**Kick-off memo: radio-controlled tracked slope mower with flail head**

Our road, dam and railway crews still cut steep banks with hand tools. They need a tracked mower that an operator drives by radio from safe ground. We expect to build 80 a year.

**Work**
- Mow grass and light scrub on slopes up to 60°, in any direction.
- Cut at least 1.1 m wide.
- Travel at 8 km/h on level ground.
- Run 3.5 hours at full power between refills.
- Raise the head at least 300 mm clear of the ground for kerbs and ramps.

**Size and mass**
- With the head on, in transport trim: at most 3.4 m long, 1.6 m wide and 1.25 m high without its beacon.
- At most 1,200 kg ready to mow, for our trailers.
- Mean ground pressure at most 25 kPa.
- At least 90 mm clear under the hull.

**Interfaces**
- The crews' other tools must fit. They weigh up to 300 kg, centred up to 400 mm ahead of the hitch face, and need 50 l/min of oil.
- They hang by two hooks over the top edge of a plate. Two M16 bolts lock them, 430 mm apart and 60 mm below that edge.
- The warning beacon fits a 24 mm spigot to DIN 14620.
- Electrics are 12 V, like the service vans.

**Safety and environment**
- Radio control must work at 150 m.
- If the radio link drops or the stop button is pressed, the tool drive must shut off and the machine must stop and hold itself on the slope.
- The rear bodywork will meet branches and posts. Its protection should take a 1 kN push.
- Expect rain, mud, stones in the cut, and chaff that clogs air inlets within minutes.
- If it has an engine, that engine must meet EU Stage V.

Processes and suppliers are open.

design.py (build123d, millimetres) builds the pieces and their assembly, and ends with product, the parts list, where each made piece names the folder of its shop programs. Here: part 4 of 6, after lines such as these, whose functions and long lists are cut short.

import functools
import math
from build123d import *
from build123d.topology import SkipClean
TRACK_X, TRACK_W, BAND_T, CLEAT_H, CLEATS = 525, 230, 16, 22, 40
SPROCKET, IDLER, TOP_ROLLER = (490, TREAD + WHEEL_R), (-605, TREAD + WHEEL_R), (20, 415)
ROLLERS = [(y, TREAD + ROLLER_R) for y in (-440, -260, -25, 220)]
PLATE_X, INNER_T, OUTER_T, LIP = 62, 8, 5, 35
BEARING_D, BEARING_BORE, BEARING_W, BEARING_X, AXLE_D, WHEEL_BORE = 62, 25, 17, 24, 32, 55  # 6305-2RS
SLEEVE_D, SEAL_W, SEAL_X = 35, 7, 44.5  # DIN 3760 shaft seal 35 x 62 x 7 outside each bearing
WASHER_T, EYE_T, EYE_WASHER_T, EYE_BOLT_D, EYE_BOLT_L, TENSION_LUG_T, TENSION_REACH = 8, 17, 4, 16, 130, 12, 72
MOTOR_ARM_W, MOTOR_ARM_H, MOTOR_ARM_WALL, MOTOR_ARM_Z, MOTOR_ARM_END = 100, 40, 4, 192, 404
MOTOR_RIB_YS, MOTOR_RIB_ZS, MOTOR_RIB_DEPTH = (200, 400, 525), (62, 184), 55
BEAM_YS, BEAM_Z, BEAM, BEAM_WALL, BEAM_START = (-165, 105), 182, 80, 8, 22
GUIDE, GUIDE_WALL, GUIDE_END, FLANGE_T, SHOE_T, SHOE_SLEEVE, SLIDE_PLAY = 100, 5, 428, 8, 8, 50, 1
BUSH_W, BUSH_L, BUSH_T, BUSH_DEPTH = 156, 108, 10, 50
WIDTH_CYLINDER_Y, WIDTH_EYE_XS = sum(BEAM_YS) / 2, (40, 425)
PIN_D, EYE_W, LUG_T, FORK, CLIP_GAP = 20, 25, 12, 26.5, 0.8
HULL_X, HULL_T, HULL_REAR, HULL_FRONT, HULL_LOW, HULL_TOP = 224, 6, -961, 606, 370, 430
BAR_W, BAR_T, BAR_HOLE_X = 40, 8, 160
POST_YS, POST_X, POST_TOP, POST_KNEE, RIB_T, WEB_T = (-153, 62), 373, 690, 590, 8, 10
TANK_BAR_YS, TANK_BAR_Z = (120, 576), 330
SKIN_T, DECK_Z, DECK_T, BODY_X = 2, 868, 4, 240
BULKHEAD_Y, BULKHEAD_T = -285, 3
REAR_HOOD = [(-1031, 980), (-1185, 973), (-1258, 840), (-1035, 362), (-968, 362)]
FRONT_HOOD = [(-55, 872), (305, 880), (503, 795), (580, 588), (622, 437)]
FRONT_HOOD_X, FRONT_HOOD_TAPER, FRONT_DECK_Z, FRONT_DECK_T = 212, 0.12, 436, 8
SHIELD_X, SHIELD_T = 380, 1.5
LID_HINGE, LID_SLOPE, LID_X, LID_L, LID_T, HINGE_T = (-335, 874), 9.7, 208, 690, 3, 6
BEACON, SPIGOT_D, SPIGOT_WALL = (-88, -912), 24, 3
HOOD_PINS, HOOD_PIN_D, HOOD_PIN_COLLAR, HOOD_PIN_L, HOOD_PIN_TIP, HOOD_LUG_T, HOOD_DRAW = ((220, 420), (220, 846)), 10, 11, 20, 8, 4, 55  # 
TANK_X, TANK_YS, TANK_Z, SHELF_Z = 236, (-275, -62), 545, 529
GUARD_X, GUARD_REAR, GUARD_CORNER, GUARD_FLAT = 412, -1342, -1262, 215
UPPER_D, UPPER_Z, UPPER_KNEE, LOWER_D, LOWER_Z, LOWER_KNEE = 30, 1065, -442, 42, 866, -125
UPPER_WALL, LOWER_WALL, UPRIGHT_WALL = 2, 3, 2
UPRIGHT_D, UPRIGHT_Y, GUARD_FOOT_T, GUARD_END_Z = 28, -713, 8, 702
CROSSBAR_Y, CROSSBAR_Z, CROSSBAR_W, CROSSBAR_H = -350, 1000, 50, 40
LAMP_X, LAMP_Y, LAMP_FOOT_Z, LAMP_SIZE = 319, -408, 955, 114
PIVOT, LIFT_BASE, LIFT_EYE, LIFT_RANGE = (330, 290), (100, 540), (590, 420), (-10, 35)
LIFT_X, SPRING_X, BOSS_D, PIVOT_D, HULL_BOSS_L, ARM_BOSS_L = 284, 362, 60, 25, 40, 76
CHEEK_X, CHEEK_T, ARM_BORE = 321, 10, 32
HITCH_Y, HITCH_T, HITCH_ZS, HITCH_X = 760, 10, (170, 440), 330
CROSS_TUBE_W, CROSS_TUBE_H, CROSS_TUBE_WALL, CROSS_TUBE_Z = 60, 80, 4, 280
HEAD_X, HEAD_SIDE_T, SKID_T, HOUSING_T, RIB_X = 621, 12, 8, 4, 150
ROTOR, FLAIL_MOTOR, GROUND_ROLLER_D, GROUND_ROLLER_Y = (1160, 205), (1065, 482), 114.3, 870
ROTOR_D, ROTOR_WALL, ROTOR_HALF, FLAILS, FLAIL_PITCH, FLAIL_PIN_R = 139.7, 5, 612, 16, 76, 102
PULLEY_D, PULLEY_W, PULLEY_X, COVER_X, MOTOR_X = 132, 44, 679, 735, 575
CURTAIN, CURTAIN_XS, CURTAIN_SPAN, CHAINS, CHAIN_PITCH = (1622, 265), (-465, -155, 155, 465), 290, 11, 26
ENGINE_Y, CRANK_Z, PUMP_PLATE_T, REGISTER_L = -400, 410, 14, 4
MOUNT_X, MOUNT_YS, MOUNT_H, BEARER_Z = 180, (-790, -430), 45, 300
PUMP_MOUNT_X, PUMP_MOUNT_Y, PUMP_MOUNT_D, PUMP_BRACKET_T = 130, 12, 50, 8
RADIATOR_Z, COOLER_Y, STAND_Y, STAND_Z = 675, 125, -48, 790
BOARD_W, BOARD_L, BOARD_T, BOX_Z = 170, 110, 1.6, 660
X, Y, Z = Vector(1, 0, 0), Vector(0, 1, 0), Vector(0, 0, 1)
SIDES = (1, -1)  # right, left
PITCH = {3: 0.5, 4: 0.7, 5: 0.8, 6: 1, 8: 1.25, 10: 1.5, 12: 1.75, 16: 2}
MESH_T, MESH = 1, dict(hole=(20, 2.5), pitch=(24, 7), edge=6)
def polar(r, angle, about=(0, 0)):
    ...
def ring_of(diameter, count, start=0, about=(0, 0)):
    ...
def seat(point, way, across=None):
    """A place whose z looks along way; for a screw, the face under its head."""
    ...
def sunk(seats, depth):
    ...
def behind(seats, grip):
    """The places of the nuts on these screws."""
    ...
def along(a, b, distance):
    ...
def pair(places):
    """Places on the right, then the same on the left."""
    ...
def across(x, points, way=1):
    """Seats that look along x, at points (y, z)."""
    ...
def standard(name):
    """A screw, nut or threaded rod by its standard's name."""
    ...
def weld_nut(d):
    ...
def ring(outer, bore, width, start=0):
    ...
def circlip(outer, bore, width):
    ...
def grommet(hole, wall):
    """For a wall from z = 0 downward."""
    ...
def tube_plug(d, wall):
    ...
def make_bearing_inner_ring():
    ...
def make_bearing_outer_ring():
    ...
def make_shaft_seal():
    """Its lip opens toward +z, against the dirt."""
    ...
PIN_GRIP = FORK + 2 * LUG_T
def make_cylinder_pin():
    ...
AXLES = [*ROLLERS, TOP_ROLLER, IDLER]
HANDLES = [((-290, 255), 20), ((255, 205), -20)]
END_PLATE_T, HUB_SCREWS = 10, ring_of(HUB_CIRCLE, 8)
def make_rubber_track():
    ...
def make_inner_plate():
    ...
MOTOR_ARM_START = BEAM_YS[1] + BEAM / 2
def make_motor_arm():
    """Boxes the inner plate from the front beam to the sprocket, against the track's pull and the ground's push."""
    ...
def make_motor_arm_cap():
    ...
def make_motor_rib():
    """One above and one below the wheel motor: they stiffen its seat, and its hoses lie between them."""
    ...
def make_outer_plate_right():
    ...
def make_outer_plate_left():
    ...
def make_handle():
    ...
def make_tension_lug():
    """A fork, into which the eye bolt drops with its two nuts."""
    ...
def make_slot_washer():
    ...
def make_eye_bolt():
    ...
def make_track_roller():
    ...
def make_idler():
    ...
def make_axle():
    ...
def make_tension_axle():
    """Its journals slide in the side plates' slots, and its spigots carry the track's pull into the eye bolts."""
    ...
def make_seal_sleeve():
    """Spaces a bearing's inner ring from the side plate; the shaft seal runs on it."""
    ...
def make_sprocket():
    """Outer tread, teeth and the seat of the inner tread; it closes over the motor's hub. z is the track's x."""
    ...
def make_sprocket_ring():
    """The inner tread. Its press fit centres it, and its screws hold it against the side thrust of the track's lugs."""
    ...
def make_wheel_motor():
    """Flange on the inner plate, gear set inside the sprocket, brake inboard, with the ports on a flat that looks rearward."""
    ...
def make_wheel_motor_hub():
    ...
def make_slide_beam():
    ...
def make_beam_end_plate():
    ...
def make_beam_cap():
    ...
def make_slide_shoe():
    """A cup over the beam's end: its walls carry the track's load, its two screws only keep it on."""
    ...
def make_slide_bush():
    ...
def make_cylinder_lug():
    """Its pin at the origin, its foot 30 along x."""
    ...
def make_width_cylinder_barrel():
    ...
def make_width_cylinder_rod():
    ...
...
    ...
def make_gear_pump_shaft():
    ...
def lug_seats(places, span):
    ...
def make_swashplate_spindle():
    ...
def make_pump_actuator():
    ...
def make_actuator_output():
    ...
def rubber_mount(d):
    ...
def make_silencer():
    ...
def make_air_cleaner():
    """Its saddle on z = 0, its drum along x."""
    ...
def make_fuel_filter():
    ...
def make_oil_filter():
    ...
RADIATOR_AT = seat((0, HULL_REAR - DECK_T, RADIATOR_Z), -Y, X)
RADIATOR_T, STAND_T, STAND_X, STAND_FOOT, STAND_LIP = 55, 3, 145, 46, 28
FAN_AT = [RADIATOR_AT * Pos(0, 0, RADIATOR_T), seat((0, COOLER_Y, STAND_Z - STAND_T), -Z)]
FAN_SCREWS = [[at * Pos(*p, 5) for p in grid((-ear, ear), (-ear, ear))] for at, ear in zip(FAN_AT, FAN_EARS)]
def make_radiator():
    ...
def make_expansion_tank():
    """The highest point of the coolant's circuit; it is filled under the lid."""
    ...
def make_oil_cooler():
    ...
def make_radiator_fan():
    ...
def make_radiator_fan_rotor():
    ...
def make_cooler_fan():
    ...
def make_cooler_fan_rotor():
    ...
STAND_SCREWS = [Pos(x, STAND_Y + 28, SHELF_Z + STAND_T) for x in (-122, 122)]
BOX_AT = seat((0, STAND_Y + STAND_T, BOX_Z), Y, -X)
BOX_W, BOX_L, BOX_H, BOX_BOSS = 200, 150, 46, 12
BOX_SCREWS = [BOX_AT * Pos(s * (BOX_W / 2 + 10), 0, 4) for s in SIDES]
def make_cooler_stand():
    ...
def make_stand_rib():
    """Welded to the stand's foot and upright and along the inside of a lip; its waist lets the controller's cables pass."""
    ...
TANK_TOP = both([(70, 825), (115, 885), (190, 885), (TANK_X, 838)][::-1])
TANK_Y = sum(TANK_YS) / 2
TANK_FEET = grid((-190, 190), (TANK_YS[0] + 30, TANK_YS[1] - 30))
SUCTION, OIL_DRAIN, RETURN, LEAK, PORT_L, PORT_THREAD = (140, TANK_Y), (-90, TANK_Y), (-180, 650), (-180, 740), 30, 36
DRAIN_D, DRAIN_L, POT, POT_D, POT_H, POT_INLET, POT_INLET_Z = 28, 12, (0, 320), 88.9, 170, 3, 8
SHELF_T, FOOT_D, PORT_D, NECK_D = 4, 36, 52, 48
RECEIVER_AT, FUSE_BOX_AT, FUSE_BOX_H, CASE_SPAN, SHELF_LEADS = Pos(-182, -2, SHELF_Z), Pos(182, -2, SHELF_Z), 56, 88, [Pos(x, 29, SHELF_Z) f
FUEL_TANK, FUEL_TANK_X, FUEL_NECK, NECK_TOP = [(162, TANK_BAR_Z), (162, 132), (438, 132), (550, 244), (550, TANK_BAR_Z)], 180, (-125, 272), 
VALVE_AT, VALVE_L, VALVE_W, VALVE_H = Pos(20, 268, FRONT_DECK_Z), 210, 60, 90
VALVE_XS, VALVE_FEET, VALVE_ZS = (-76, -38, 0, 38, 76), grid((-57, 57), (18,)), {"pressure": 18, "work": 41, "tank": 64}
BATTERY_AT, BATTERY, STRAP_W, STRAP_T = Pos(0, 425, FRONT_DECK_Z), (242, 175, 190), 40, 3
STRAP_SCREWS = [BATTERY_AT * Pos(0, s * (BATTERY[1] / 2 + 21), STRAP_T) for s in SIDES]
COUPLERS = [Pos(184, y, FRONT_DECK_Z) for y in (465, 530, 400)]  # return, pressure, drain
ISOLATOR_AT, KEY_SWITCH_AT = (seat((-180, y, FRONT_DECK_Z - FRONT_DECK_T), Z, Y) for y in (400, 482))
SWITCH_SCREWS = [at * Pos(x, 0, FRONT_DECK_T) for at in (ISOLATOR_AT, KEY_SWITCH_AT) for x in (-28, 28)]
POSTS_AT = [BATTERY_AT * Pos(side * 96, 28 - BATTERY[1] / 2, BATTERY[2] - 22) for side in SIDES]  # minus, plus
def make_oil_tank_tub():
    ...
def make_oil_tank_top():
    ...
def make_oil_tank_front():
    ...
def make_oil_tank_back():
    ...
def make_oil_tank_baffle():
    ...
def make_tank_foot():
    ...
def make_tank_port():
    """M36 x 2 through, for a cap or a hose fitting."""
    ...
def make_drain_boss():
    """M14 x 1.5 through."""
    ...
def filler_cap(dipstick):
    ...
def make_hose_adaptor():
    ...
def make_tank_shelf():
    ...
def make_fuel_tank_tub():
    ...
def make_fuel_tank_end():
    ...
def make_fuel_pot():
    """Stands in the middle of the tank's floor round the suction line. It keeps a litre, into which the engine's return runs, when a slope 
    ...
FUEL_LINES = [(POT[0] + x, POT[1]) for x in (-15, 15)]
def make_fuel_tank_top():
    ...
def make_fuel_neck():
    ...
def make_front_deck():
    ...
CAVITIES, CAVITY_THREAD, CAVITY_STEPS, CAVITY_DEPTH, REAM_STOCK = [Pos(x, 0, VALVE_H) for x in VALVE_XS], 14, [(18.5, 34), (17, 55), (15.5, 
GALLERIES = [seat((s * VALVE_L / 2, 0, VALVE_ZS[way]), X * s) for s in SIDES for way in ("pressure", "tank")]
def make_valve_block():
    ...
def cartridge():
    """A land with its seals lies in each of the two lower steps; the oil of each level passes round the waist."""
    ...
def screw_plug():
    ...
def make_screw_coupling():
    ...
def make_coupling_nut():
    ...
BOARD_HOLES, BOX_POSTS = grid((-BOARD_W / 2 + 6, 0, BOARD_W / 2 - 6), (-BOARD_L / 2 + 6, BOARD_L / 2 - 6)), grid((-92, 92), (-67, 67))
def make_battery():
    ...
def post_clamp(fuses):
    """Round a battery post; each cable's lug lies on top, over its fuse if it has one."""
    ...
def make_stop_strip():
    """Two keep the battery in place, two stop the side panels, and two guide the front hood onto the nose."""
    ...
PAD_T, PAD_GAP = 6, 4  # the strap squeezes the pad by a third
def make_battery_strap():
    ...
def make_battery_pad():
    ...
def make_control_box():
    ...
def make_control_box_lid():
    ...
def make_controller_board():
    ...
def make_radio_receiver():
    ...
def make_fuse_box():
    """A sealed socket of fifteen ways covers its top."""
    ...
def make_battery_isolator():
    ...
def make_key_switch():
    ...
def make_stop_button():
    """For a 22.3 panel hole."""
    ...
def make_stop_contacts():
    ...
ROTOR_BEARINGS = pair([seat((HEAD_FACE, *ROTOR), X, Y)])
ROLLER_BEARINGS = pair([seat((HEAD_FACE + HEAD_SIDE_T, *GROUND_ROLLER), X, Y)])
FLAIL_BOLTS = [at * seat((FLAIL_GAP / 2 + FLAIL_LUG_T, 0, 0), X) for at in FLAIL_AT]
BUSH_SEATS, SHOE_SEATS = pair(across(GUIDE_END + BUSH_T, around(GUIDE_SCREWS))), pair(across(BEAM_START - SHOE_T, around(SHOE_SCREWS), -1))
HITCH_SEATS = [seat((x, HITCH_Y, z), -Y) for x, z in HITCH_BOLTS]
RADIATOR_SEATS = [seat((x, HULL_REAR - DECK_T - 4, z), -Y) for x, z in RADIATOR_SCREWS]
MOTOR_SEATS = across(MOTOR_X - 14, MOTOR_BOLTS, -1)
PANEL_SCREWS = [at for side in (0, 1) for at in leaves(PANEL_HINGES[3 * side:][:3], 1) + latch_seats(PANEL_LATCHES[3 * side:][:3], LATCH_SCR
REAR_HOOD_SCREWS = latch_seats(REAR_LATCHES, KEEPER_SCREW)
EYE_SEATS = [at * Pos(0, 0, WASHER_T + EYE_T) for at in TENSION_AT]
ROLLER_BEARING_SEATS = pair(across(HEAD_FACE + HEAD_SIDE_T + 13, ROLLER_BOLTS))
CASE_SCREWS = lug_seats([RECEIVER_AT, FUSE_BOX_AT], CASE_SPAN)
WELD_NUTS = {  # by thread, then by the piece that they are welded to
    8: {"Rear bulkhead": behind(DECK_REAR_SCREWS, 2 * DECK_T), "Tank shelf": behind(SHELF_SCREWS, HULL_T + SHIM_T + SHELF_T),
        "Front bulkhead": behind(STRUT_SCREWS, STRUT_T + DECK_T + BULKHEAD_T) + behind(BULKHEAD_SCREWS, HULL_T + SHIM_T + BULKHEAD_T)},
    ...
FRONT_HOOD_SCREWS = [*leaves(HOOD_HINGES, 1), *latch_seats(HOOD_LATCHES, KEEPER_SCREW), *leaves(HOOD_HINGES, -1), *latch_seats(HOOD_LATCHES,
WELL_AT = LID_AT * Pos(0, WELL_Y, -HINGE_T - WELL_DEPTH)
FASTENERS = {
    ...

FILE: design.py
    "Shoe screw, thread lock": ("ISO4017 M8x20", sunk(SHOE_SEATS, -2)),
    "Slide bush screw": ("ISO4017 M8x35", sunk(BUSH_SEATS, -2)),
    "Slide bush nut": ("ISO7040 M8", behind(BUSH_SEATS, BUSH_T + FLANGE_T)),
    "Belly screw, thread lock": ("ISO7380 M8x12", bar_screws(BELLY_BARS, 4)),
    "Fuel tank screw, thread lock": ("ISO4017 M8x12", bar_screws(TANK_BARS, 3)),
    "Lower mount screw, thread lock": ("ISO4017 M10x20", [seat((*p, z - BAR_T), -Z) for z, mounts in ((BEARER_Z, MOUNTS), (PUMP_BEARER_Z, PUMP_MOUNTS)) for p in mounts]),
    "Upper mount screw, thread lock": ("ISO4017 M10x20", [Pos(*p, BEARER_Z + MOUNT_H + FOOT_T) for p in MOUNTS]),
    "Coupling screw, thread lock": ("ISO4017 M8x20", [CRANK_AT * Pos(*p, -12) for p in ring_of(COUPLING_CIRCLE, 6)]),
    "Pump plate screw": ("ISO4017 M10x30", [CRANK_AT * Pos(*p, PUMP_PLATE_T) for p in PLATE_BOLTS]),
    "Pump screw": ("ISO4017 M12x30", [at * Pos(*p, PUMP_FLANGE_T) for at in PUMP_AT[:3] for p in PUMP_BOLTS]),
    "Pump bracket screw, thread lock": ("ISO4017 M12x40", BRACKET_SCREWS),
    "Pump mount screw, thread lock": ("ISO4017 M10x20", [Pos(*p, PUMP_BEARER_Z + MOUNT_H + PUMP_BRACKET_T) for p in PUMP_MOUNTS]),
    "Line valve screw, thread lock": ("ISO7380 M6x12", lug_seats([DIVIDER_AT, BRAKE_VALVE_AT], VALVE_SPAN)),
    "Actuator screw, thread lock": ("ISO7380 M6x12", lug_seats(ACTUATOR_AT, 76)),
    "Exhaust screw": ("ISO4017 M8x20", EXHAUST_SCREWS),
    "Filter screw, thread lock": ("ISO7380 M8x16", AIR_CLEANER_SCREWS + FUEL_FILTER_SCREWS),
    "Oil filter screw, thread lock": ("ISO4017 M8x20", OIL_FILTER_SCREWS),
    "Switch screw": ("ISO7380 M6x16", SWITCH_SCREWS),
    "Bulkhead screw, thread lock": ("ISO4017 M8x20", BULKHEAD_SCREWS),
    "Shelf screw, thread lock": ("ISO4017 M8x20", SHELF_SCREWS),
    "Oil tank screw, thread lock": ("ISO4017 M8x16", [seat((*p, SHELF_Z - SHELF_T), -Z) for p in TANK_FEET]),
    "Stand screw": ("ISO4017 M8x20", STAND_SCREWS),
    "Stand nut": ("ISO7040 M8", behind(STAND_SCREWS, STAND_T + SHELF_T)),
    "Case screw, thread lock": ("ISO7380 M6x16", CASE_SCREWS),
    "Control box screw, thread lock": ("ISO7380 M6x12", BOX_SCREWS),
    "Board screw": ("ISO7045 M3x8", [BOX_AT * Pos(*p, BOX_BOSS + BOARD_T) for p in BOARD_HOLES]),
    "Box lid screw": ("ISO7045 M4x12", [BOX_AT * Pos(*p, BOX_H + 4) for p in BOX_POSTS]),
    "Radiator fan screw": ("ISO7380 M6x16", FAN_SCREWS[0]),
    "Cooler fan screw": ("ISO7380 M6x20", FAN_SCREWS[1]),
    "Radiator screw": ("ISO4017 M8x20", RADIATOR_SEATS),
    "Radiator nut": ("ISO7040 M8", behind(RADIATOR_SEATS, 4 + DECK_T)),
    "Front deck screw, thread lock": ("ISO4017 M8x16", FRONT_DECK_SCREWS),
    "Valve block screw, thread lock": ("ISO4017 M8x20", [VALVE_AT * seat((*p, -FRONT_DECK_T), -Z) for p in VALVE_FEET]),
    "Battery strap screw, thread lock": ("ISO4017 M8x12", STRAP_SCREWS),
    "Deck screw, thread lock": ("ISO7380 M8x16", DECK_REAR_SCREWS),
    "Expansion tank screw, thread lock": ("ISO7380 M6x16", EXPANSION_SCREWS),
    "Lid leaf screw, thread lock": ("ISO7380 M6x16", leaves(LID_LEAVES, 1)),
    "Lid hinge screw, thread lock": ("ISO7380 M6x16", leaves(LID_HINGES, -1)),
    "Lid latch screw, thread lock": ("ISO7380 M6x16", latch_seats(LID_LATCHES, LID_LATCH_SCREW)),
    "Panel screw": ("ISO7380 M6x16", PANEL_SCREWS),
    "Panel nut": ("ISO7040 M6", [nut for k, at in enumerate(PANEL_SCREWS) for nut in behind([at], SKIN_T + (HINGE_T if k % 6 < 3 else 5))]),
    "Panel hinge screw, thread lock": ("ISO7380 M6x16", leaves(PANEL_HINGES, -1)),
    "Keeper screw, thread lock": ("ISO7380 M6x12", latch_seats(PANEL_LATCHES, KEEPER_SCREW)),
    "Shield screw": ("ISO7380 M6x12", SHIELD_SCREWS),
    "Shield nut": ("ISO7040 M6", behind(SHIELD_SCREWS, SHIELD_T + SKIN_T)),
    "Rear hood screw": ("ISO7380 M6x16", REAR_HOOD_SCREWS),
    "Rear hood nut": ("ISO7040 M6", behind(REAR_HOOD_SCREWS, 5 + SKIN_T)),
    "Rear latch screw, thread lock": ("ISO7380 M6x16", latch_seats(REAR_LATCHES, LATCH_SCREW)),
    "Step screw": ("ISO7380 M6x16", STEP_SCREWS),
    "Step nut": ("ISO7040 M6", behind(STEP_SCREWS, STEP_T + SKIN_T)),
    "Front hood screw": ("ISO7380 M6x16", FRONT_HOOD_SCREWS),
    "Front hood nut": ("ISO7040 M6", [nut for k, at in enumerate(FRONT_HOOD_SCREWS) for nut in behind([at], SKIN_T + (HINGE_T if k % 4 < 2 else 5))]),
    "Nose screw, thread lock": ("ISO4017 M8x12", HOOD_SCREWS),
    "Guard screw, thread lock": ("ISO4017 M10x20", pair(across(GUARD_FOOT_X + GUARD_FOOT_T, GUARD_SCREWS))),
    "Strut screw": ("ISO4017 M8x25", STRUT_SCREWS),
    "Lamp screw": ("ISO4017 M8x20", behind(LAMP_SCREWS, 3 + STRUT_T)),
    "Lamp nut": ("ISO7040 M8", LAMP_SCREWS),
    "Hitch bolt": ("ISO4017 M16x45", HITCH_SEATS),
    "Hitch nut": ("ISO7040 M16", behind(HITCH_SEATS, 2 * HITCH_T)),
    "Flail bolt": ("ISO4017 M12x45", FLAIL_BOLTS),
    "Flail nut": ("ISO7040 M12", behind(FLAIL_BOLTS, FLAIL_GAP + 2 * FLAIL_LUG_T)),
    "Rotor bearing screw, thread lock": ("ISO4017 M12x30", pair(across(HEAD_FACE + 16, ROTOR_BOLTS))),
    "Rotor grub screw": ("ISO4026 M6x6", [at * grub for at in ROTOR_BEARINGS for grub in grub_seats(ROTOR_JOURNAL, 44.4)]),
    "Roller bearing screw, thread lock": ("ISO4017 M12x30", sunk(ROLLER_BEARING_SEATS, -2.5)),
    "Roller grub screw": ("ISO4026 M6x6", [at * grub for at in ROLLER_BEARINGS for grub in grub_seats(24.98, 35.8)]),
    "Roller bracket screw, thread lock": ("ISO4017 M12x25", pair(across(HEAD_FACE + HEAD_SIDE_T, BRACKET_BOLTS))),
    "Skid screw, thread lock": ("ISO4017 M12x20", pair(across(HEAD_FACE + SKID_T, SKID_BOLTS))),
    "Bump plate screw": ("ISO4017 M8x25", BUMP_SCREWS),
    "Bump plate nut": ("ISO7040 M8", behind(BUMP_SCREWS, 8 + HOUSING_T)),
    "Flail motor screw": ("ISO4762 M10x35", MOTOR_SEATS),
    "Flail motor nut": ("ISO7040 M10", behind(MOTOR_SEATS, 14 + 6 + 2)),
    "Pulley screw, thread lock": ("ISO4017 M10x20", [at * Pos(0, 0, PULLEY_W + 3) for at in PULLEY_AT]),
    "Cover screw, thread lock": ("ISO4017 M8x120", across(COVER_X + SKIN_T, COVER_BOLTS)),

    "Curtain stop nut": ("ISO4032 M8", CURTAIN_SEATS),
    "Curtain nut": ("ISO7040 M8", behind(CURTAIN_SEATS, HOUSING_T)),
}
SHAPES, PLACED = {}, {}


def copies(name, piece, places=(Location(),)):
    SHAPES[name], PLACED[name] = piece, list(places)
    return [at * piece for at in places]


def fasteners(name):
    return copies(name, standard(FASTENERS[name][0]), FASTENERS[name][1])


def at_x(*xs):
    return [Pos(side * x, 0, 0) for side in SIDES for x in xs]


# ---------------------------------------------------------------- words for the product
def every(*names, side=0):
    """The copies of these pieces, or those on one side; a name with its number stands for itself."""
    found = [copy for name in names for copy in ([f"{name}-{k + 1}" for k in range(len(PLACED[name]))] if name in PLACED else [name])]
    return [copy for copy in found if not side or room_of(copy).center().X * side > 0]


def place_of(copy):
    name, number = copy.rsplit("-", 1)
    return PLACED[name][int(number) - 1]


@functools.cache
def room_of(copy):
    return (place_of(copy) * SHAPES[copy.rsplit("-", 1)[0]]).bounding_box(optimal=False)


def meet(a, b):
    return all(low < high + 1 for p, q in ((a, b), (b, a)) for low, high in zip(room_of(p).min, room_of(q).max))


def beside(host, *names):
    return [copy for copy in every(*names) if meet(copy, host)]


def joined(kind, table):
    """Each copy of a piece, with those copies of its hosts that it meets."""
    return [[copy, host, kind] for name, hosts in table.items() for copy in every(name) for host in beside(copy, *hosts)]


def weld_nuts(host):
    return [f"Weld nut M{d}-{k}" for d, table in WELD_NUTS.items() for k, name in enumerate((name for name, seats in table.items() for _ in seats), 1) if name == host]


def tapped(name, *sizes):
    """The holes of these diameters in a bought unit, from their mouths."""
    piece, threads = SHAPES[name], []
    for face in piece.faces().filter_by(GeomType.CYLINDER):
        if face.radius and round(2 * face.radius, 2) in sizes and face.is_circular_concave:
            axis = face.axis_of_rotation
            reach = [(Vector(v) - axis.position).dot(axis.direction) for v in face.vertices()]
            ends = [axis.position + axis.direction * s for s in (min(reach), max(reach))]
            mouth, floor = ends[::-1] if piece.is_inside(ends[0] - axis.direction * 0.5) else ends
            threads.append(thread(round(2 * face.radius), mouth, floor, False))
    return threads


def thread(d, start, end, male=True, pitch=None):
    return {"male": male, "d": d, "pitch": pitch or PITCH[d], "from": listed(start), "to": listed(end)}


def listed(vector):
    return [round(v, 3) for v in Vector(vector)]


def put(*names, way=Z, travel=400, side=0, own=False):
    """One step for each piece and direction. way is mirrored for the left side, or is each copy's own."""
    steps = {}
    for copy in every(*names, side=side) if names[0][0] != "@" else names:
        start = (place_of(copy) * Pos(way)).position - place_of(copy).position if own else Vector(way.X * (side or 1), way.Y, way.Z)
        steps.setdefault((copy.rsplit("-", 1)[0], *listed(start.normalized())), []).append(copy)
    return [{"put": found, "from": list(key[1:]), "travel": travel} for key, found in steps.items()]


def outside(*names, way=X, travel=400):
    return [step for side in SIDES for step in put(*names, way=way, travel=travel, side=side)]


def screw(*names, side=0, then=None, spare=4):
    """Screws and nuts, each along its own axis; where it is cramped, they first come from the way then."""
    steps = [step for name in names for step in put(name, travel=round(SHAPES[name.rsplit("-", 1)[0]].bounding_box().size.Z + 14), side=side, own=True)]
    return [{"put": step["put"], "path": [listed(Vector(step["from"]) * (step["travel"] - 14 + spare)), listed(then * 500)]} for step in steps] if then else steps


def unit(*copies, way=Z, travel=400):
    """The parts of one bought unit, which go in together."""
    return [{"put": list(copies), "from": listed(way), "travel": travel}]


def group(name, *steps, way=Z, travel=400):
    """Built aside, then put in as one."""
    return [{"group": name, "steps": sum(steps, [])}, {"put": ["@" + name], "from": listed(way.normalized()), "travel": travel}]


def hinge(name, on, at, axis=X, **more):
    return {"name": name, "type": "hinge", "on": on, "moves": name, "at": listed(at), "axis": listed(axis), **more}


def lead(d, *way, finish="black rubber"):
    """A hose or cable through corners, which it rounds at five diameters or as room allows. A name in the row is the body that carries the corners after it."""
    body, carriers, corners = "hull", [], []
    for item in way:
        if isinstance(item, str):
            body = item
        else:
            carriers.append(body)
            corners.append(Vector(item))
    legs = [b - a for a, b in zip(corners, corners[1:])]
    wanted = [0, *(5 * d * math.tan(math.radians(a.get_angle(b) / 2)) for a, b in zip(legs, legs[1:])), 0]
    shares = [min(1, leg.length / (a + b + 1e-9)) for leg, a, b in zip(legs, wanted, wanted[1:])]
    bends = [0, *(bend * min(a, b) for bend, a, b in zip(wanted[1:], shares, shares[1:])), 0]
    through = []
    for k, heading in enumerate(leg.normalized() for leg in legs):
        for body, point in ((carriers[k], corners[k] + heading * bends[k]), (carriers[k + 1], corners[k + 1] - heading * bends[k + 1])):
            if not through or (point - Vector(through[-1][1])).length > 1:
                through.append([body, listed(point), listed(heading)])
    return {"d": d, "finish": finish, "through": through}


if __name__ == "__main__":
    wheel_ends = [at * end for at in WHEEL_AT for end in ENDS]
    bearings = [at * Pos(0, 0, BEARING_X) for at in wheel_ends]
    fork = [Pos(0, WIDTH_CYLINDER_Y, BEAM_Z + z) for z in FORK_LEVELS]
    under_head = lambda pins, grip: [at * Pos(0, 0, -grip - CLIP_GAP - 1.25) for at in pins]
    rotor_ends = [ROTOR_AT * seat((0, 0, 0), X * side, Z) for side in SIDES]
    roller_ends = [seat((0, *GROUND_ROLLER), X * side, Z) for side in SIDES]
    hood_walls = [Plane(Vector(side * FRONT_HOOD_X, 0, 0) - Vector(*polar(side * MESH_T / 2, side * TAPER)), x_dir=polar(1, side * TAPER), z_dir=Z).location for side in SIDES]
    tank_ports = [Pos(0, TANK_Y, TANK_TOP[3][1]), seat((*SUCTION, TANK_Z), -Z), *(seat((x, TANK_YS[1], z), Y) for x, z in (RETURN, LEAK)), Pos(*FUEL_NECK, NECK_TOP)]
    drains = [seat((*OIL_DRAIN, TANK_Z), -Z), seat((*FUEL_DRAIN, FUEL_TANK[1][1]), -Z)]
    motor_arms = on_tracks([seat((MOTOR_ARM_W / 2 - PLATE_X, MOTOR_ARM_START, MOTOR_ARM_Z), Z, Y)])
    on_lid_top = lambda x, y: [LID_AT * Pos(x, y, -HINGE_T)]
    lamps = [Pos(side * LAMP_X, LAMP_Y, LAMP_FOOT_Z) for side in SIDES]
    uprights = [seat((x, y, LOWER_Z), way, Z) for x, y, way in ((GUARD_X, UPRIGHT_Y, Y), (0, GUARD_REAR, X), (-GUARD_X, UPRIGHT_Y, Y))]
    ribs = [[Pos(0, y + RIB_T * (side < 0), 0) * Rot(0, 0, 180 * (side < 0)) for side in SIDES] for y in POST_YS]
    cartridges = [VALVE_AT * at for at in CAVITIES]
    latches = PANEL_LATCHES + HOOD_LATCHES + REAR_LATCHES
    assembly = Compound(children=[
        *copies("Hull side right", make_hull_side_right(), [Pos(HULL_X + HULL_T / 2, 0, 0)]),  # Hull side right
        *copies("Hull side left", make_hull_side_left(), [Pos(-HULL_X - HULL_T / 2, 0, 0)]),  # Hull side left
        *copies("Guide tube", make_guide_tube(), [Pos(-GUIDE_END, y, BEAM_Z) for y in BEAM_YS]),  # Guide tube
        *copies("Guide flange", make_guide_flange(), [at * Pos(GUIDE_END, 0, 0) for at in BEAM_AT]),  # Guide flange
        *copies("Centre lug", make_centre_lug(), fork),  # Centre lug
        *copies("Cross bar", make_cross_bar(), BELLY_BARS + TANK_BARS),  # Cross bar
        *copies("Hull front", make_hull_front(), [Pos(0, HULL_FRONT, 0)]),  # Hull front
        *copies("Rear bulkhead", make_rear_bulkhead()),  # Rear bulkhead
        *copies("Hood pin", make_hood_pin(), HOOD_PINS_AT),  # Hood pin
        *copies("Engine bearer", make_engine_bearer(), [Pos(0, 0, BEARER_Z), Pos(0, 0, BEARER_Z - BAR_T) * Rot(0, 180, 0)]),  # Engine bearer
        *copies("Pump bearer", make_pump_bearer(), [Pos(0, 0, PUMP_BEARER_Z)]),  # Pump bearer
        *copies("Post rib", make_post_rib(), ribs[0]),  # Post rib
        *copies("Lift rib", make_lift_rib(), ribs[1]),  # Lift rib
        *copies("Post stay", make_post_stay(), at_x(CHEEK_X + CHEEK_T / 2)),  # Post stay
        *copies("Pivot cheek", make_pivot_cheek(), at_x(CHEEK_X + CHEEK_T / 2)),  # Pivot cheek
        *copies("Post web", make_post_web(), at_x(POST_X + WEB_T / 2)),  # Post web
        *copies("Cylinder lug", make_cylinder_lug(), pair([at * Pos(WIDTH_EYE_XS[1], 0, 0) for at in fork]) + pair([seat((LIFT_X + x, *LIFT_BASE), X, -Y) for x in FORK_LEVELS])),  # Cylinder lug
        *copies("Hull boss", make_hull_boss(), pair(across(HULL_BOSS_X, [PIVOT]))),  # Hull boss
        *copies("Lift switch", make_lift_switch(), [LIFT_SWITCH_AT]),  # Lift switch
        *copies("Lift switch nut", make_lift_switch_nut(), [LIFT_SWITCH_AT, *behind([LIFT_SWITCH_AT], HULL_T)]),  # Lift switch nut
        *copies("Belly guard", make_belly_guard()),  # Belly guard
        *copies("Rubber track", make_rubber_track(), at_x(TRACK_X)),  # Rubber track
        *copies("Inner plate", make_inner_plate(), at_x(TRACK_X + INNER_FACE + INNER_T / 2)),  # Inner plate
        *copies("Motor arm", make_motor_arm(), motor_arms),  # Motor arm
        *copies("Motor arm cap", make_motor_arm_cap(), [at * Pos(MOTOR_ARM_END - MOTOR_ARM_START, 0, 0) for at in motor_arms]),  # Motor arm cap
        *copies("Motor rib", make_motor_rib(), [Pos(side * (TRACK_X + INNER_FACE), 0, z) * Rot(0, 180 * (side < 0), 0) for side in SIDES for z in MOTOR_RIB_ZS]),  # Motor rib
        *copies("Outer plate right", make_outer_plate_right(), [Pos(TRACK_X, 0, 0)]),  # Outer plate right
        *copies("Outer plate left", make_outer_plate_left(), [Pos(-TRACK_X, 0, 0)]),  # Outer plate left
        *copies("Handle", make_handle(), on_tracks([Pos(OUTER_FACE, *p) * Rot(slope, 0, 0) for p, slope in HANDLES])),  # Handle
        *copies("Tension lug", make_tension_lug(), [at * Pos(TENSION_REACH, 0, 0) for at in TENSION_AT]),  # Tension lug
        *copies("Slot washer", make_slot_washer(), TENSION_AT),  # Slot washer
        *copies("Eye bolt", make_eye_bolt(), [at * Pos(0, 0, WASHER_T) for at in TENSION_AT]),  # Eye bolt
        *copies("Eye washer", ring(23, 8.4, EYE_WASHER_T), EYE_SEATS),  # Eye washer
        *copies("Track roller", make_track_roller(), on_tracks(across(0, AXLES[:-1]))),  # Track roller
        *copies("Idler", make_idler(), on_tracks(across(0, AXLES[-1:]))),  # Idler
        *copies("Axle", make_axle(), on_tracks(across(0, ROLLERS))),  # Axle
        *copies("Tension axle", make_tension_axle(), on_tracks(across(0, [TOP_ROLLER, IDLER]))),  # Tension axle
        *copies("Bearing inner ring", make_bearing_inner_ring(), bearings),  # Bearing inner ring
        *copies("Bearing outer ring", make_bearing_outer_ring(), bearings),  # Bearing outer ring
        *copies("Bore circlip", circlip(BEARING_D + 3, 54.6, 2), [at * Pos(0, 0, BEARING_W + 0.05) for at in bearings]),  # Bore circlip
        *copies("Seal sleeve", make_seal_sleeve(), [at * Pos(0, 0, BEARING_W) for at in bearings]),  # Seal sleeve
        *copies("Shaft seal", make_shaft_seal(), [at * Pos(0, 0, SEAL_X) for at in wheel_ends]),  # Shaft seal
        *copies("Sprocket", make_sprocket(), SPROCKET_AT),  # Sprocket
        *copies("Sprocket ring", make_sprocket_ring(), SPROCKET_AT),  # Sprocket ring
        *copies("Wheel motor", make_wheel_motor(), MOTOR_AT),  # Wheel motor
        *copies("Wheel motor hub", make_wheel_motor_hub(), SPROCKET_AT),  # Wheel motor hub
        *copies("Slide beam", make_slide_beam(), [at * Pos(BEAM_START + FLANGE_T, 0, 0) for at in BEAM_AT]),  # Slide beam
        *copies("Beam end plate", make_beam_end_plate(), [at * Pos(TRACK_X + PLATE_X - END_PLATE_T, 0, 0) for at in BEAM_AT]),  # Beam end plate
        *copies("Beam cap", make_beam_cap(), [at * Pos(BEAM_START, 0, 0) for at in BEAM_AT]),  # Beam cap
        *copies("Slide shoe", make_slide_shoe(), [at * seat((BEAM_START, 0, 0), -X, Y) for at in BEAM_AT]),  # Slide shoe
        *copies("Slide bush", make_slide_bush(), [at * seat((GUIDE_END, 0, 0), -X, Y) for at in BEAM_AT]),  # Slide bush
        *copies("Shoe washer", ring(24, 8.4, 2), SHOE_SEATS),  # Shoe washer
        *copies("Bush washer", ring(24, 8.4, 2), BUSH_SEATS),  # Bush washer
        *copies("Width cylinder barrel", make_width_cylinder_barrel(), WIDTH_AT),  # Width cylinder barrel
        *copies("Width cylinder rod", make_width_cylinder_rod(), WIDTH_AT),  # Width cylinder rod
        *copies("Cylinder pin", make_cylinder_pin(), WIDTH_PINS),  # Cylinder pin
        *copies("Pin circlip", circlip(25.2, 19, 1.2), under_head(WIDTH_PINS + LIFT_PINS, PIN_GRIP)),  # Pin circlip
        *copies("Lift arm", make_lift_arm(), at_x(*(LIFT_X + x for x in FORK_LEVELS))),  # Lift arm
        *copies("Arm boss", make_arm_boss(), pair(across(ARM_BOSS_X, [PIVOT]))),  # Arm boss
        *copies("Arm bush", ring(ARM_BORE + 0.04, PIVOT_D, 25), pair([*across(ARM_BOSS_X + 1, [PIVOT]), *across(ARM_BOSS_X + ARM_BOSS_L - 1, [PIVOT], -1)])),  # Arm bush
        *copies("Lift cross tube", make_lift_cross_tube(), [Pos(5 - HITCH_X, HITCH_Y - CROSS_TUBE_W / 2, CROSS_TUBE_Z)]),  # Lift cross tube
        *copies("Hitch plate", make_hitch_plate(), [Pos(0, HITCH_Y, 0)]),  # Hitch plate
        *copies("Pivot pin", make_pivot_pin(), PIVOT_PINS),  # Pivot pin
        *copies("Pivot circlip", circlip(30.6, 23.9, 1.2), under_head(PIVOT_PINS, PIVOT_GRIP)),  # Pivot circlip
        *copies("Lift pin", make_lift_pin(), LIFT_PINS),  # Lift pin
        *copies("Lift cylinder barrel", make_lift_cylinder_barrel(), LIFT_AT),  # Lift cylinder barrel
        *copies("Lift cylinder rod", make_lift_cylinder_rod(), [at * Pos(LIFT_LENGTH - LIFT_CLOSED, 0, 0) for at in LIFT_AT]),  # Lift cylinder rod
        *copies("Relief spring", make_relief_spring(), [seat((side * SPRING_X, *along(LIFT_BASE, LIFT_EYE, -SPRING_HOOK)), LIFT_WAY, X.cross(LIFT_WAY)) for side in SIDES]),  # Relief spring
        *copies("Engine mount", rubber_mount(70), [Pos(*p, BEARER_Z) for p in MOUNTS]),  # Engine mount
        *copies("Pump mount", rubber_mount(PUMP_MOUNT_D), [Pos(*p, PUMP_BEARER_Z) for p in PUMP_MOUNTS]),  # Pump mount
        *copies("Pump bracket", make_pump_bracket()),  # Pump bracket
        *copies("Brake valve", make_brake_valve(), [BRAKE_VALVE_AT]),  # Brake valve
        *copies("Flow divider", make_flow_divider(), [DIVIDER_AT]),  # Flow divider
        *copies("Diesel engine", make_diesel_engine(), [ENGINE_AT]),  # Diesel engine
        *copies("Flywheel", make_flywheel(), [CRANK_AT]),  # Flywheel
        *copies("Flywheel coupling", make_flywheel_coupling(), [CRANK_AT]),  # Flywheel coupling
        *copies("Pump plate", make_pump_plate(), [CRANK_AT]),  # Pump plate
        *copies("Travel pump", make_travel_pump(), PUMP_AT[:2]),  # Travel pump
        *copies("Travel pump shaft", make_travel_pump_shaft(), PUMP_AT[:2]),  # Travel pump shaft
        *copies("Tool pump", make_tool_pump(), PUMP_AT[2:3]),  # Tool pump
        *copies("Tool pump shaft", make_tool_pump_shaft(), PUMP_AT[2:3]),  # Tool pump shaft
        *copies("Gear pump", make_gear_pump(), PUMP_AT[3:]),  # Gear pump
        *copies("Gear pump shaft", make_gear_pump_shaft(), PUMP_AT[3:]),  # Gear pump shaft
        *copies("Swashplate spindle", make_swashplate_spindle(), ACTUATOR_AT),  # Swashplate spindle
        *copies("Pump actuator", make_pump_actuator(), ACTUATOR_AT),  # Pump actuator
        *copies("Actuator output", make_actuator_output(), ACTUATOR_AT),  # Actuator output
        *copies("Silencer", make_silencer()),  # Silencer
        *copies("Air cleaner", make_air_cleaner(), [seat((AIR_CLEANER[0], BULKHEAD_Y, AIR_CLEANER[1]), -Y, X)]),  # Air cleaner
        *copies("Fuel filter", make_fuel_filter(), [seat((FUEL_FILTER[0], BULKHEAD_Y, FUEL_FILTER[1]), -Y, X)]),  # Fuel filter
        *copies("Oil filter", make_oil_filter(), [seat((-HULL_X, OIL_FILTER_Y, OIL_FILTER_SCREWS[0].position.Z), X, Y)]),  # Oil filter
        *copies("Radiator", make_radiator(), [RADIATOR_AT]),  # Radiator
        *copies("Radiator fan", make_radiator_fan(), FAN_AT[:1]),  # Radiator fan
        *copies("Radiator fan rotor", make_radiator_fan_rotor(), FAN_AT[:1]),  # Radiator fan rotor
        *copies("Cooler stand", make_cooler_stand()),  # Cooler stand
        *copies("Stand rib", make_stand_rib(), at_x(STAND_X - 1.5 * STAND_T)),  # Stand rib
        *copies("Oil cooler", make_oil_cooler(), [Pos(0, COOLER_Y, STAND_Z)]),  # Oil cooler
        *copies("Cooler fan", make_cooler_fan(), FAN_AT[1:]),  # Cooler fan
        *copies("Cooler fan rotor", make_cooler_fan_rotor(), FAN_AT[1:]),  # Cooler fan rotor
        *copies("Tank shelf", make_tank_shelf()),  # Tank shelf
        *copies("Shim", make_shim(), [seat(at.position, Plane(at).z_dir, Z) for at in sunk(BULKHEAD_SCREWS + SHELF_SCREWS + FRONT_DECK_SCREWS, HULL_T)]),  # Shim
        *copies("Oil tank tub", make_oil_tank_tub()),  # Oil tank tub
        *copies("Oil tank top", make_oil_tank_top()),  # Oil tank top
        *copies("Oil tank front", make_oil_tank_front(), [Pos(0, TANK_YS[1] - SKIN_T / 2, 0)]),  # Oil tank front
        *copies("Oil tank back", make_oil_tank_back(), [Pos(0, TANK_YS[0] + SKIN_T / 2, 0)]),  # Oil tank back
        *copies("Oil tank baffle", make_oil_tank_baffle(), [Pos(0, TANK_Y, TANK_Z + SKIN_T)]),  # Oil tank baffle
        *copies("Tank foot", make_tank_foot(), [Pos(*p, SHELF_Z) for p in TANK_FEET]),  # Tank foot
        *copies("Tank port", make_tank_port(), tank_ports),  # Tank port
        *copies("Filler cap", filler_cap(100), [tank_ports[0] * Pos(0, 0, PORT_L)]),  # Filler cap
        *copies("Fuel cap", filler_cap(280), [tank_ports[-1] * Pos(0, 0, PORT_L)]),  # Fuel cap
        *copies("Drain boss", make_drain_boss(), drains),  # Drain boss
        *copies("Drain plug", screw_plug(), sunk(drains, -DRAIN_L)),  # Drain plug
        *copies("Hose adaptor", make_hose_adaptor(), [at * Pos(0, 0, PORT_L) for at in tank_ports[1:4]]),  # Hose adaptor
        *copies("Fuel tank tub", make_fuel_tank_tub()),  # Fuel tank tub
        *copies("Fuel tank end", make_fuel_tank_end(), at_x(FUEL_TANK_X + SKIN_T / 2)),  # Fuel tank end
        *copies("Fuel tank top", make_fuel_tank_top(), [Pos(0, 0, TANK_BAR_Z)]),  # Fuel tank top
        *copies("Fuel neck", make_fuel_neck(), [Pos(*FUEL_NECK, TANK_BAR_Z + 3)]),  # Fuel neck
        *copies("Fuel pot", make_fuel_pot(), [Pos(*POT, FUEL_TANK[1][1] + SKIN_T)]),  # Fuel pot
        *copies("Fuel line grommet", grommet(15, 3), [Pos(*p, TANK_BAR_Z + 3) for p in FUEL_LINES]),  # Fuel line grommet
        *copies("Front deck", make_front_deck()),  # Front deck
        *copies("Valve block", make_valve_block(), [VALVE_AT]),  # Valve block
        *copies("Raise valve", cartridge(), cartridges[:1]),  # Raise valve
        *copies("Lower valve", cartridge(), cartridges[1:2]),  # Lower valve
        *copies("Width valve", cartridge(), cartridges[2:4]),  # Width valve
        *copies("Bypass valve", cartridge(), cartridges[4:]),  # Bypass valve
        *copies("Gallery plug", screw_plug(), [VALVE_AT * at for at in GALLERIES[2:]]),  # Gallery plug
        *copies("Screw coupling", make_screw_coupling(), COUPLERS),  # Screw coupling
        *copies("Coupling nut", make_coupling_nut(), behind(COUPLERS, FRONT_DECK_T)),  # Coupling nut
        *copies("Battery", make_battery(), [BATTERY_AT]),  # Battery
        *copies("Battery clamp", post_clamp(0), POSTS_AT[:1]),  # Battery clamp
        *copies("Fused battery clamp", post_clamp(3), POSTS_AT[1:]),  # Fused battery clamp
        *copies("Stop strip", make_stop_strip(), [BATTERY_AT * at for at in at_x(BATTERY[0] / 2 + 0.5 + SHELF_T / 2)] + [Pos(0, sum(PANEL_LATCH_YS[1:]) / 2, HULL_LOW) * at for at in at_x(HULL_X + SHELF_T / 2)] + HOOD_GUIDES),  # Stop strip
        *copies("Battery strap", make_battery_strap(), [BATTERY_AT]),  # Battery strap
        *copies("Battery pad", make_battery_pad(), [BATTERY_AT * Pos(0, 0, BATTERY[2] + PAD_GAP - PAD_T)]),  # Battery pad
        *copies("Control box", make_control_box(), [BOX_AT]),  # Control box
        *copies("Control box lid", make_control_box_lid(), [BOX_AT * Pos(0, 0, BOX_H)]),  # Control box lid
        *copies("Controller board", make_controller_board(), [BOX_AT * Pos(0, 0, BOX_BOSS)]),  # Controller board
        *copies("Radio receiver", make_radio_receiver(), [RECEIVER_AT]),  # Radio receiver
        *copies("Fuse box", make_fuse_box(), [FUSE_BOX_AT]),  # Fuse box
        *copies("Battery isolator", make_battery_isolator(), [ISOLATOR_AT]),  # Battery isolator
        *copies("Key switch", make_key_switch(), [KEY_SWITCH_AT]),  # Key switch
        *copies("Front bulkhead", make_front_bulkhead()),  # Front bulkhead
        *copies("Weld nut M8", weld_nut(8), sum(WELD_NUTS[8].values(), [])),  # Weld nut M8
        *copies("Weld nut M6", weld_nut(6), sum(WELD_NUTS[6].values(), [])),  # Weld nut M6
        *copies("Grommet", grommet(GROMMET_D, SHELF_T), [FAN_LEAD, *SHELF_LEADS]),  # Grommet
        *copies("Bulkhead grommet", grommet(GROMMET_D, BULKHEAD_T), BULKHEAD_LEADS),  # Bulkhead grommet
        *copies("Well grommet", grommet(20, SKIN_T), [WELL_AT * Pos(*WELL_LEAD, SKIN_T)]),  # Well grommet
        *copies("Deck", make_deck()),  # Deck
        *copies("Wedge wall", make_wedge_wall(), at_x(WEDGE_X - WEDGE_T / 2)),  # Wedge wall
        *copies("Expansion tank", make_expansion_tank(), [EXPANSION_AT]),  # Expansion tank
        *copies("Beacon spigot", make_beacon_spigot(), [Pos(*BEACON, DECK_Z)]),  # Beacon spigot
        *copies("Lid", make_lid(), [LID_AT]),  # Lid
        *copies("Lid screen", make_lid_screen(), [LID_AT]),  # Lid screen
        *copies("Lid edge trim", make_lid_edge_trim(), on_lid_top(0, -LID_L)),  # Lid edge trim
        *copies("Hand slot trim", slot_trim(*HAND_SLOT_SIZE), on_lid_top(*HAND_SLOT)),  # Hand slot trim
        *copies("Beacon slot trim", slot_trim(*BEACON_SLOT_SIZE), on_lid_top(*BEACON_SLOT)),  # Beacon slot trim
        *copies("Lid side screen", make_lid_side_screen(), [LID_AT * Pos(0, 0, -HINGE_T - LID_T - MESH_T / 2) * Rot(0, turn, 0) for turn in (0, 180)]),  # Lid side screen
        *copies("Stop well", make_stop_well(), [WELL_AT]),  # Stop well
        *copies("Stop button", make_stop_button(), [WELL_AT * Pos(0, 0, SKIN_T)]),  # Stop button
        *copies("Stop contacts", make_stop_contacts(), [WELL_AT * Pos(0, 0, SKIN_T)]),  # Stop contacts
        *copies("Lid latch", make_lid_latch(), LID_LATCHES),  # Lid latch
        *copies("Hinge fixed leaf", make_hinge_fixed_leaf(), LID_HINGES + PANEL_HINGES),  # Hinge fixed leaf

        *copies("Hinge moving leaf", make_hinge_moving_leaf(), LID_LEAVES + PANEL_HINGES),  # Hinge moving leaf
        *copies("Draw latch", make_draw_latch(), latches),  # Draw latch
        *copies("Latch keeper", make_latch_keeper(), latches),  # Latch keeper
        *copies("Stay bracket", make_stay_bracket(), [LID_STAY[1], PANEL_STAY[0]]),  # Stay bracket
        *copies("Stay lug", make_stay_lug(), [LID_STAY[0], PANEL_STAY[1]]),  # Stay lug
        *copies("Gas spring tube stud", ball_stud(), [stay[0] for stay in STAYS]),  # Gas spring tube stud
        *copies("Gas spring tube", make_gas_spring_tube(), GAS_AT),  # Gas spring tube
        *copies("Gas spring rod", make_gas_spring_rod(), [at * Pos(shut, 0, 0) for at, shut in zip(GAS_AT, GAS_SHUT)]),  # Gas spring rod
        *copies("Gas spring rod stud", ball_stud(), [stay[1] for stay in STAYS]),  # Gas spring rod stud
        *copies("Side panel right", make_side_panel_right()),  # Side panel right
        *copies("Side panel left", make_side_panel_left()),  # Side panel left
        *copies("Heat shield", make_heat_shield()),  # Heat shield
        *copies("Shield nose", make_shield_nose()),  # Shield nose
        *copies("Shield end", make_shield_end(), [Pos(0, SHIELD_YS[0], 0)]),  # Shield end
        *copies("Rear hood", make_rear_hood()),  # Rear hood
        *copies("Rear hood brow", make_rear_hood_brow()),  # Rear hood brow
        *copies("Rear hood screen", make_rear_hood_screen()),  # Rear hood screen
        *copies("Rear hood side", make_rear_hood_side(), at_x(BODY_X - SKIN_T / 2)),  # Rear hood side
        *copies("Hood lug", make_hood_lug(), sunk(HOOD_PINS_AT, -HOOD_PIN_COLLAR)),  # Hood lug
        *copies("Rear side screen", make_rear_side_screen(), at_x(BODY_X - SKIN_T - MESH_T / 2)),  # Rear side screen
        *copies("Rear step", make_rear_step(), [Pos(0, 0, REAR_HOOD[-1][1])]),  # Rear step
        *copies("Front hood", make_front_hood()),  # Front hood
        *copies("Front hood brow", make_front_hood_brow()),  # Front hood brow
        *copies("Front hood screen", make_front_hood_screen()),  # Front hood screen
        *copies("Front hood side", make_front_hood_side(), [at * Pos(side * (MESH_T + SKIN_T) / 2, 0, 0) for at, side in zip(hood_walls, SIDES)]),  # Front hood side
        *copies("Nose plate", make_nose_plate()),  # Nose plate
        *copies("Nose side right", make_nose_side_right()),  # Nose side right
        *copies("Nose side left", make_nose_side_left()),  # Nose side left
        *copies("Friction hinge fixed leaf", make_hinge_fixed_leaf(), HOOD_HINGES),  # Friction hinge fixed leaf
        *copies("Friction hinge moving leaf", make_hinge_moving_leaf(), HOOD_HINGES),  # Friction hinge moving leaf
        *copies("Front side screen", make_front_side_screen(), hood_walls),  # Front side screen
        *copies("Front hood back", make_front_hood_back(), [Pos(0, FRONT_HOOD[0][0], 0)]),  # Front hood back
        *copies("Upper hoop", make_upper_hoop()),  # Upper hoop
        *copies("Lower hoop", make_lower_hoop()),  # Lower hoop
        *copies("Upper tube plug", tube_plug(UPPER_D, UPPER_WALL), pair([seat(UPPER_PATH[0], -Z)])),  # Upper tube plug
        *copies("Lower tube plug", tube_plug(LOWER_D, LOWER_WALL), pair([seat(LOWER_PATH[0], -Z)])),  # Lower tube plug
        *copies("Upright", make_upright(), uprights),  # Upright
        *copies("Crossbar", make_crossbar(), [Pos(-CROSSBAR_X - CROSSBAR_SPARE, CROSSBAR_Y, CROSSBAR_Z)]),  # Crossbar
        *copies("Crossbar cap", make_crossbar_cap(), [Pos(side * CROSSBAR_X, CROSSBAR_Y, CROSSBAR_Z) * Rot(0, 0, side * CROSSBAR_MITRE) * Pos(side * CAP_T / 2, 0, 0) for side in SIDES]),  # Crossbar cap
        *copies("Guard foot", make_guard_foot(), at_x(GUARD_FOOT_X + GUARD_FOOT_T / 2)),  # Guard foot
        *copies("Guard strut", make_guard_strut(), at_x(STRUT_X)),  # Guard strut
        *copies("Lamp bracket", make_lamp_bracket(), at_x(LAMP_X)),  # Lamp bracket
        *copies("Work lamp", make_work_lamp(), lamps),  # Work lamp
        *copies("Lamp lens", make_lamp_lens(), lamps),  # Lamp lens
        *copies("Flail housing", make_flail_housing()),  # Flail housing
        *copies("Head side right", make_head_side_right(), [Pos(HEAD_X + HEAD_SIDE_T / 2, 0, 0)]),  # Head side right
        *copies("Head side left", make_head_side_left(), [Pos(-HEAD_X - HEAD_SIDE_T / 2, 0, 0)]),  # Head side left
        *copies("Head plate", make_head_plate(), [Pos(0, HITCH_Y + HITCH_T, 0)]),  # Head plate
        *copies("Hook rib", make_hook_rib(), at_x(RIB_X)),  # Hook rib
        *copies("Housing strap", make_housing_strap(), at_x(RIB_X)),  # Housing strap
        *copies("Bump plate", make_bump_plate(), BUMP_PLATES),  # Bump plate
        *copies("Motor bracket", make_motor_bracket()),  # Motor bracket
        *copies("Skid plate", make_skid_plate(), at_x(HEAD_FACE + SKID_T / 2)),  # Skid plate
        *copies("Slot filler", make_slot_filler(), [Pos(0, ROTOR[0], 0) * at for at in at_x(HEAD_X + HEAD_SIDE_T / 2)]),  # Slot filler
        *copies("Skid runner", make_skid_runner(), at_x(HEAD_FACE + RUNNER_W / 2)),  # Skid runner
        *copies("Roller bracket", make_roller_bracket(), at_x(HEAD_FACE + HEAD_SIDE_T / 2)),  # Roller bracket
        *copies("Belt cover", make_belt_cover(), [Pos(COVER_X, 0, 0)]),  # Belt cover
        *copies("Cover front rim", make_cover_front_rim(), [Pos((COVER_X + HEAD_FACE) / 2, 0, 0)]),  # Cover front rim
        *copies("Cover rear rim", make_cover_rear_rim(), [Pos((COVER_X + HEAD_FACE) / 2, 0, 0)]),  # Cover rear rim
        *copies("Cover spacer", make_cover_spacer(), across(HEAD_FACE, COVER_BOLTS)),  # Cover spacer
        *copies("Rotor tube", make_rotor_tube(), rotor_ends[:1]),  # Rotor tube
        *copies("Rotor disc", make_rotor_disc(), [at * Pos(0, 0, x) for at in rotor_ends for x in DISC_XS]),  # Rotor disc
        *copies("Drive stub", make_drive_stub(), [rotor_ends[0] * Pos(0, 0, ROTOR_HALF)]),  # Drive stub
        *copies("Plain stub", make_plain_stub(), [rotor_ends[1] * Pos(0, 0, ROTOR_HALF)]),  # Plain stub
        *copies("Flail lug", make_flail_lug(), [at * Pos(side * (FLAIL_GAP + FLAIL_LUG_T) / 2, 0, 0) for at in FLAIL_AT for side in SIDES]),  # Flail lug
        *copies("Balance weight", make_balance_weight(), WEIGHT_AT),  # Balance weight
        *copies("Flail bush", ring(FLAIL_BUSH_D, 12.2, FLAIL_GAP, -FLAIL_GAP / 2), [at * seat((0, 0, 0), X) for at in FLAIL_AT]),  # Flail bush
        *copies("Flail blade", make_flail_blade(), [at * Rot(0, 0, turn) * Pos(0.2, 0, 0) * BLADE_EYE.inverse() for at in FLAIL_AT for turn in (0, 180)]),  # Flail blade
        *copies("Rotor bearing housing", make_rotor_bearing_housing(), ROTOR_BEARINGS),  # Rotor bearing housing
        *copies("Rotor bearing insert", make_rotor_bearing_insert(), ROTOR_BEARINGS),  # Rotor bearing insert
        *copies("Roller tube", make_roller_tube(), roller_ends[:1]),  # Roller tube
        *copies("Roller disc", make_roller_disc(), [at * Pos(0, 0, ROLLER_HALF - 13) for at in roller_ends]),  # Roller disc
        *copies("Roller stub", make_roller_stub(), [at * Pos(0, 0, ROLLER_HALF) for at in roller_ends]),  # Roller stub
        *copies("Roller bearing housing", make_roller_bearing_housing(), ROLLER_BEARINGS),  # Roller bearing housing
        *copies("Roller bearing insert", make_roller_bearing_insert(), ROLLER_BEARINGS),  # Roller bearing insert
        *copies("Roller bearing washer", ring(24, 13, 2.5), ROLLER_BEARING_SEATS),  # Roller bearing washer
        *copies("Flail motor washer", ring(20, 10.5, 2), behind(MOTOR_SEATS, 14 + 6)),  # Flail motor washer
        *copies("Flail motor", make_flail_motor(), [seat((MOTOR_X, *FLAIL_MOTOR), X, Y)]),  # Flail motor
        *copies("Flail motor shaft", make_flail_motor_shaft(), [seat((MOTOR_X, *FLAIL_MOTOR), X, Z)]),  # Flail motor shaft
        *copies("Key", make_key(), [at * seat((SHAFT_D / 2 - KEY_DEPTH, 0, PULLEY_W / 2), X, Z) for at in PULLEY_AT]),  # Key
        *copies("Pulley", make_pulley(), PULLEY_AT),  # Pulley
        *copies("Pulley washer", make_pulley_washer(), [at * Pos(0, 0, PULLEY_W) for at in PULLEY_AT]),  # Pulley washer
        *copies("Banded belt", make_banded_belt(), [seat((PULLEY_X, *ROTOR), X, Vector(0, *FLAIL_MOTOR) - Vector(0, *ROTOR))]),  # Banded belt
        *copies("Curtain rod", make_curtain_rod(), [Pos(x, *CURTAIN) for x in CURTAIN_XS]),  # Curtain rod
        *copies("Curtain chain", make_curtain_chain(), [Pos(x + (k - (CHAINS - 1) / 2) * CHAIN_PITCH, *CURTAIN) for x in CURTAIN_XS for k in range(CHAINS)]),  # Curtain chain
        *fasteners("Inner roller screw, thread lock"),  # Inner roller screw, thread lock
        *fasteners("Outer roller screw, thread lock"),  # Outer roller screw, thread lock
        *fasteners("Tension axle screw"),  # Tension axle screw
        *fasteners("Tension nut"),  # Tension nut
        *fasteners("Tension lock nut"),  # Tension lock nut
        *fasteners("Wheel motor screw, thread lock"),  # Wheel motor screw, thread lock
        *fasteners("Sprocket screw, thread lock"),  # Sprocket screw, thread lock
        *fasteners("Sprocket ring screw, thread lock"),  # Sprocket ring screw, thread lock
        *fasteners("Outer plate screw, thread lock"),  # Outer plate screw, thread lock
        *fasteners("Shoe screw, thread lock"),  # Shoe screw, thread lock
        *fasteners("Slide bush screw"),  # Slide bush screw
        *fasteners("Slide bush nut"),  # Slide bush nut
        *fasteners("Belly screw, thread lock"),  # Belly screw, thread lock
        *fasteners("Fuel tank screw, thread lock"),  # Fuel tank screw, thread lock
        *fasteners("Lower mount screw, thread lock"),  # Lower mount screw, thread lock
        *fasteners("Upper mount screw, thread lock"),  # Upper mount screw, thread lock
        *fasteners("Coupling screw, thread lock"),  # Coupling screw, thread lock
        *fasteners("Pump plate screw"),  # Pump plate screw
        *fasteners("Pump screw"),  # Pump screw
        *fasteners("Pump bracket screw, thread lock"),  # Pump bracket screw, thread lock
        *fasteners("Pump mount screw, thread lock"),  # Pump mount screw, thread lock
        *fasteners("Line valve screw, thread lock"),  # Line valve screw, thread lock
        *fasteners("Actuator screw, thread lock"),  # Actuator screw, thread lock
        *fasteners("Exhaust screw"),  # Exhaust screw
        *fasteners("Filter screw, thread lock"),  # Filter screw, thread lock
        *fasteners("Oil filter screw, thread lock"),  # Oil filter screw, thread lock
        *fasteners("Switch screw"),  # Switch screw
        *fasteners("Bulkhead screw, thread lock"),  # Bulkhead screw, thread lock
        *fasteners("Shelf screw, thread lock"),  # Shelf screw, thread lock
        *fasteners("Oil tank screw, thread lock"),  # Oil tank screw, thread lock
        *fasteners("Stand screw"),  # Stand screw
        *fasteners("Stand nut"),  # Stand nut
        *fasteners("Case screw, thread lock"),  # Case screw, thread lock
        *fasteners("Control box screw, thread lock"),  # Control box screw, thread lock
        *fasteners("Board screw"),  # Board screw
        *fasteners("Box lid screw"),  # Box lid screw
        *fasteners("Radiator fan screw"),  # Radiator fan screw
        *fasteners("Cooler fan screw"),  # Cooler fan screw
        *fasteners("Radiator screw"),  # Radiator screw
        *fasteners("Radiator nut"),  # Radiator nut
        *fasteners("Front deck screw, thread lock"),  # Front deck screw, thread lock
        *fasteners("Valve block screw, thread lock"),  # Valve block screw, thread lock
        *fasteners("Battery strap screw, thread lock"),  # Battery strap screw, thread lock
        *fasteners("Deck screw, thread lock"),  # Deck screw, thread lock
        *fasteners("Expansion tank screw, thread lock"),  # Expansion tank screw, thread lock
        *fasteners("Lid leaf screw, thread lock"),  # Lid leaf screw, thread lock
        *fasteners("Lid hinge screw, thread lock"),  # Lid hinge screw, thread lock
        *fasteners("Lid latch screw, thread lock"),  # Lid latch screw, thread lock
        *fasteners("Panel screw"),  # Panel screw
        *fasteners("Panel nut"),  # Panel nut
        *fasteners("Panel hinge screw, thread lock"),  # Panel hinge screw, thread lock
        *fasteners("Keeper screw, thread lock"),  # Keeper screw, thread lock
        *fasteners("Shield screw"),  # Shield screw
        *fasteners("Shield nut"),  # Shield nut
        *fasteners("Rear hood screw"),  # Rear hood screw
        *fasteners("Rear hood nut"),  # Rear hood nut
        *fasteners("Rear latch screw, thread lock"),  # Rear latch screw, thread lock
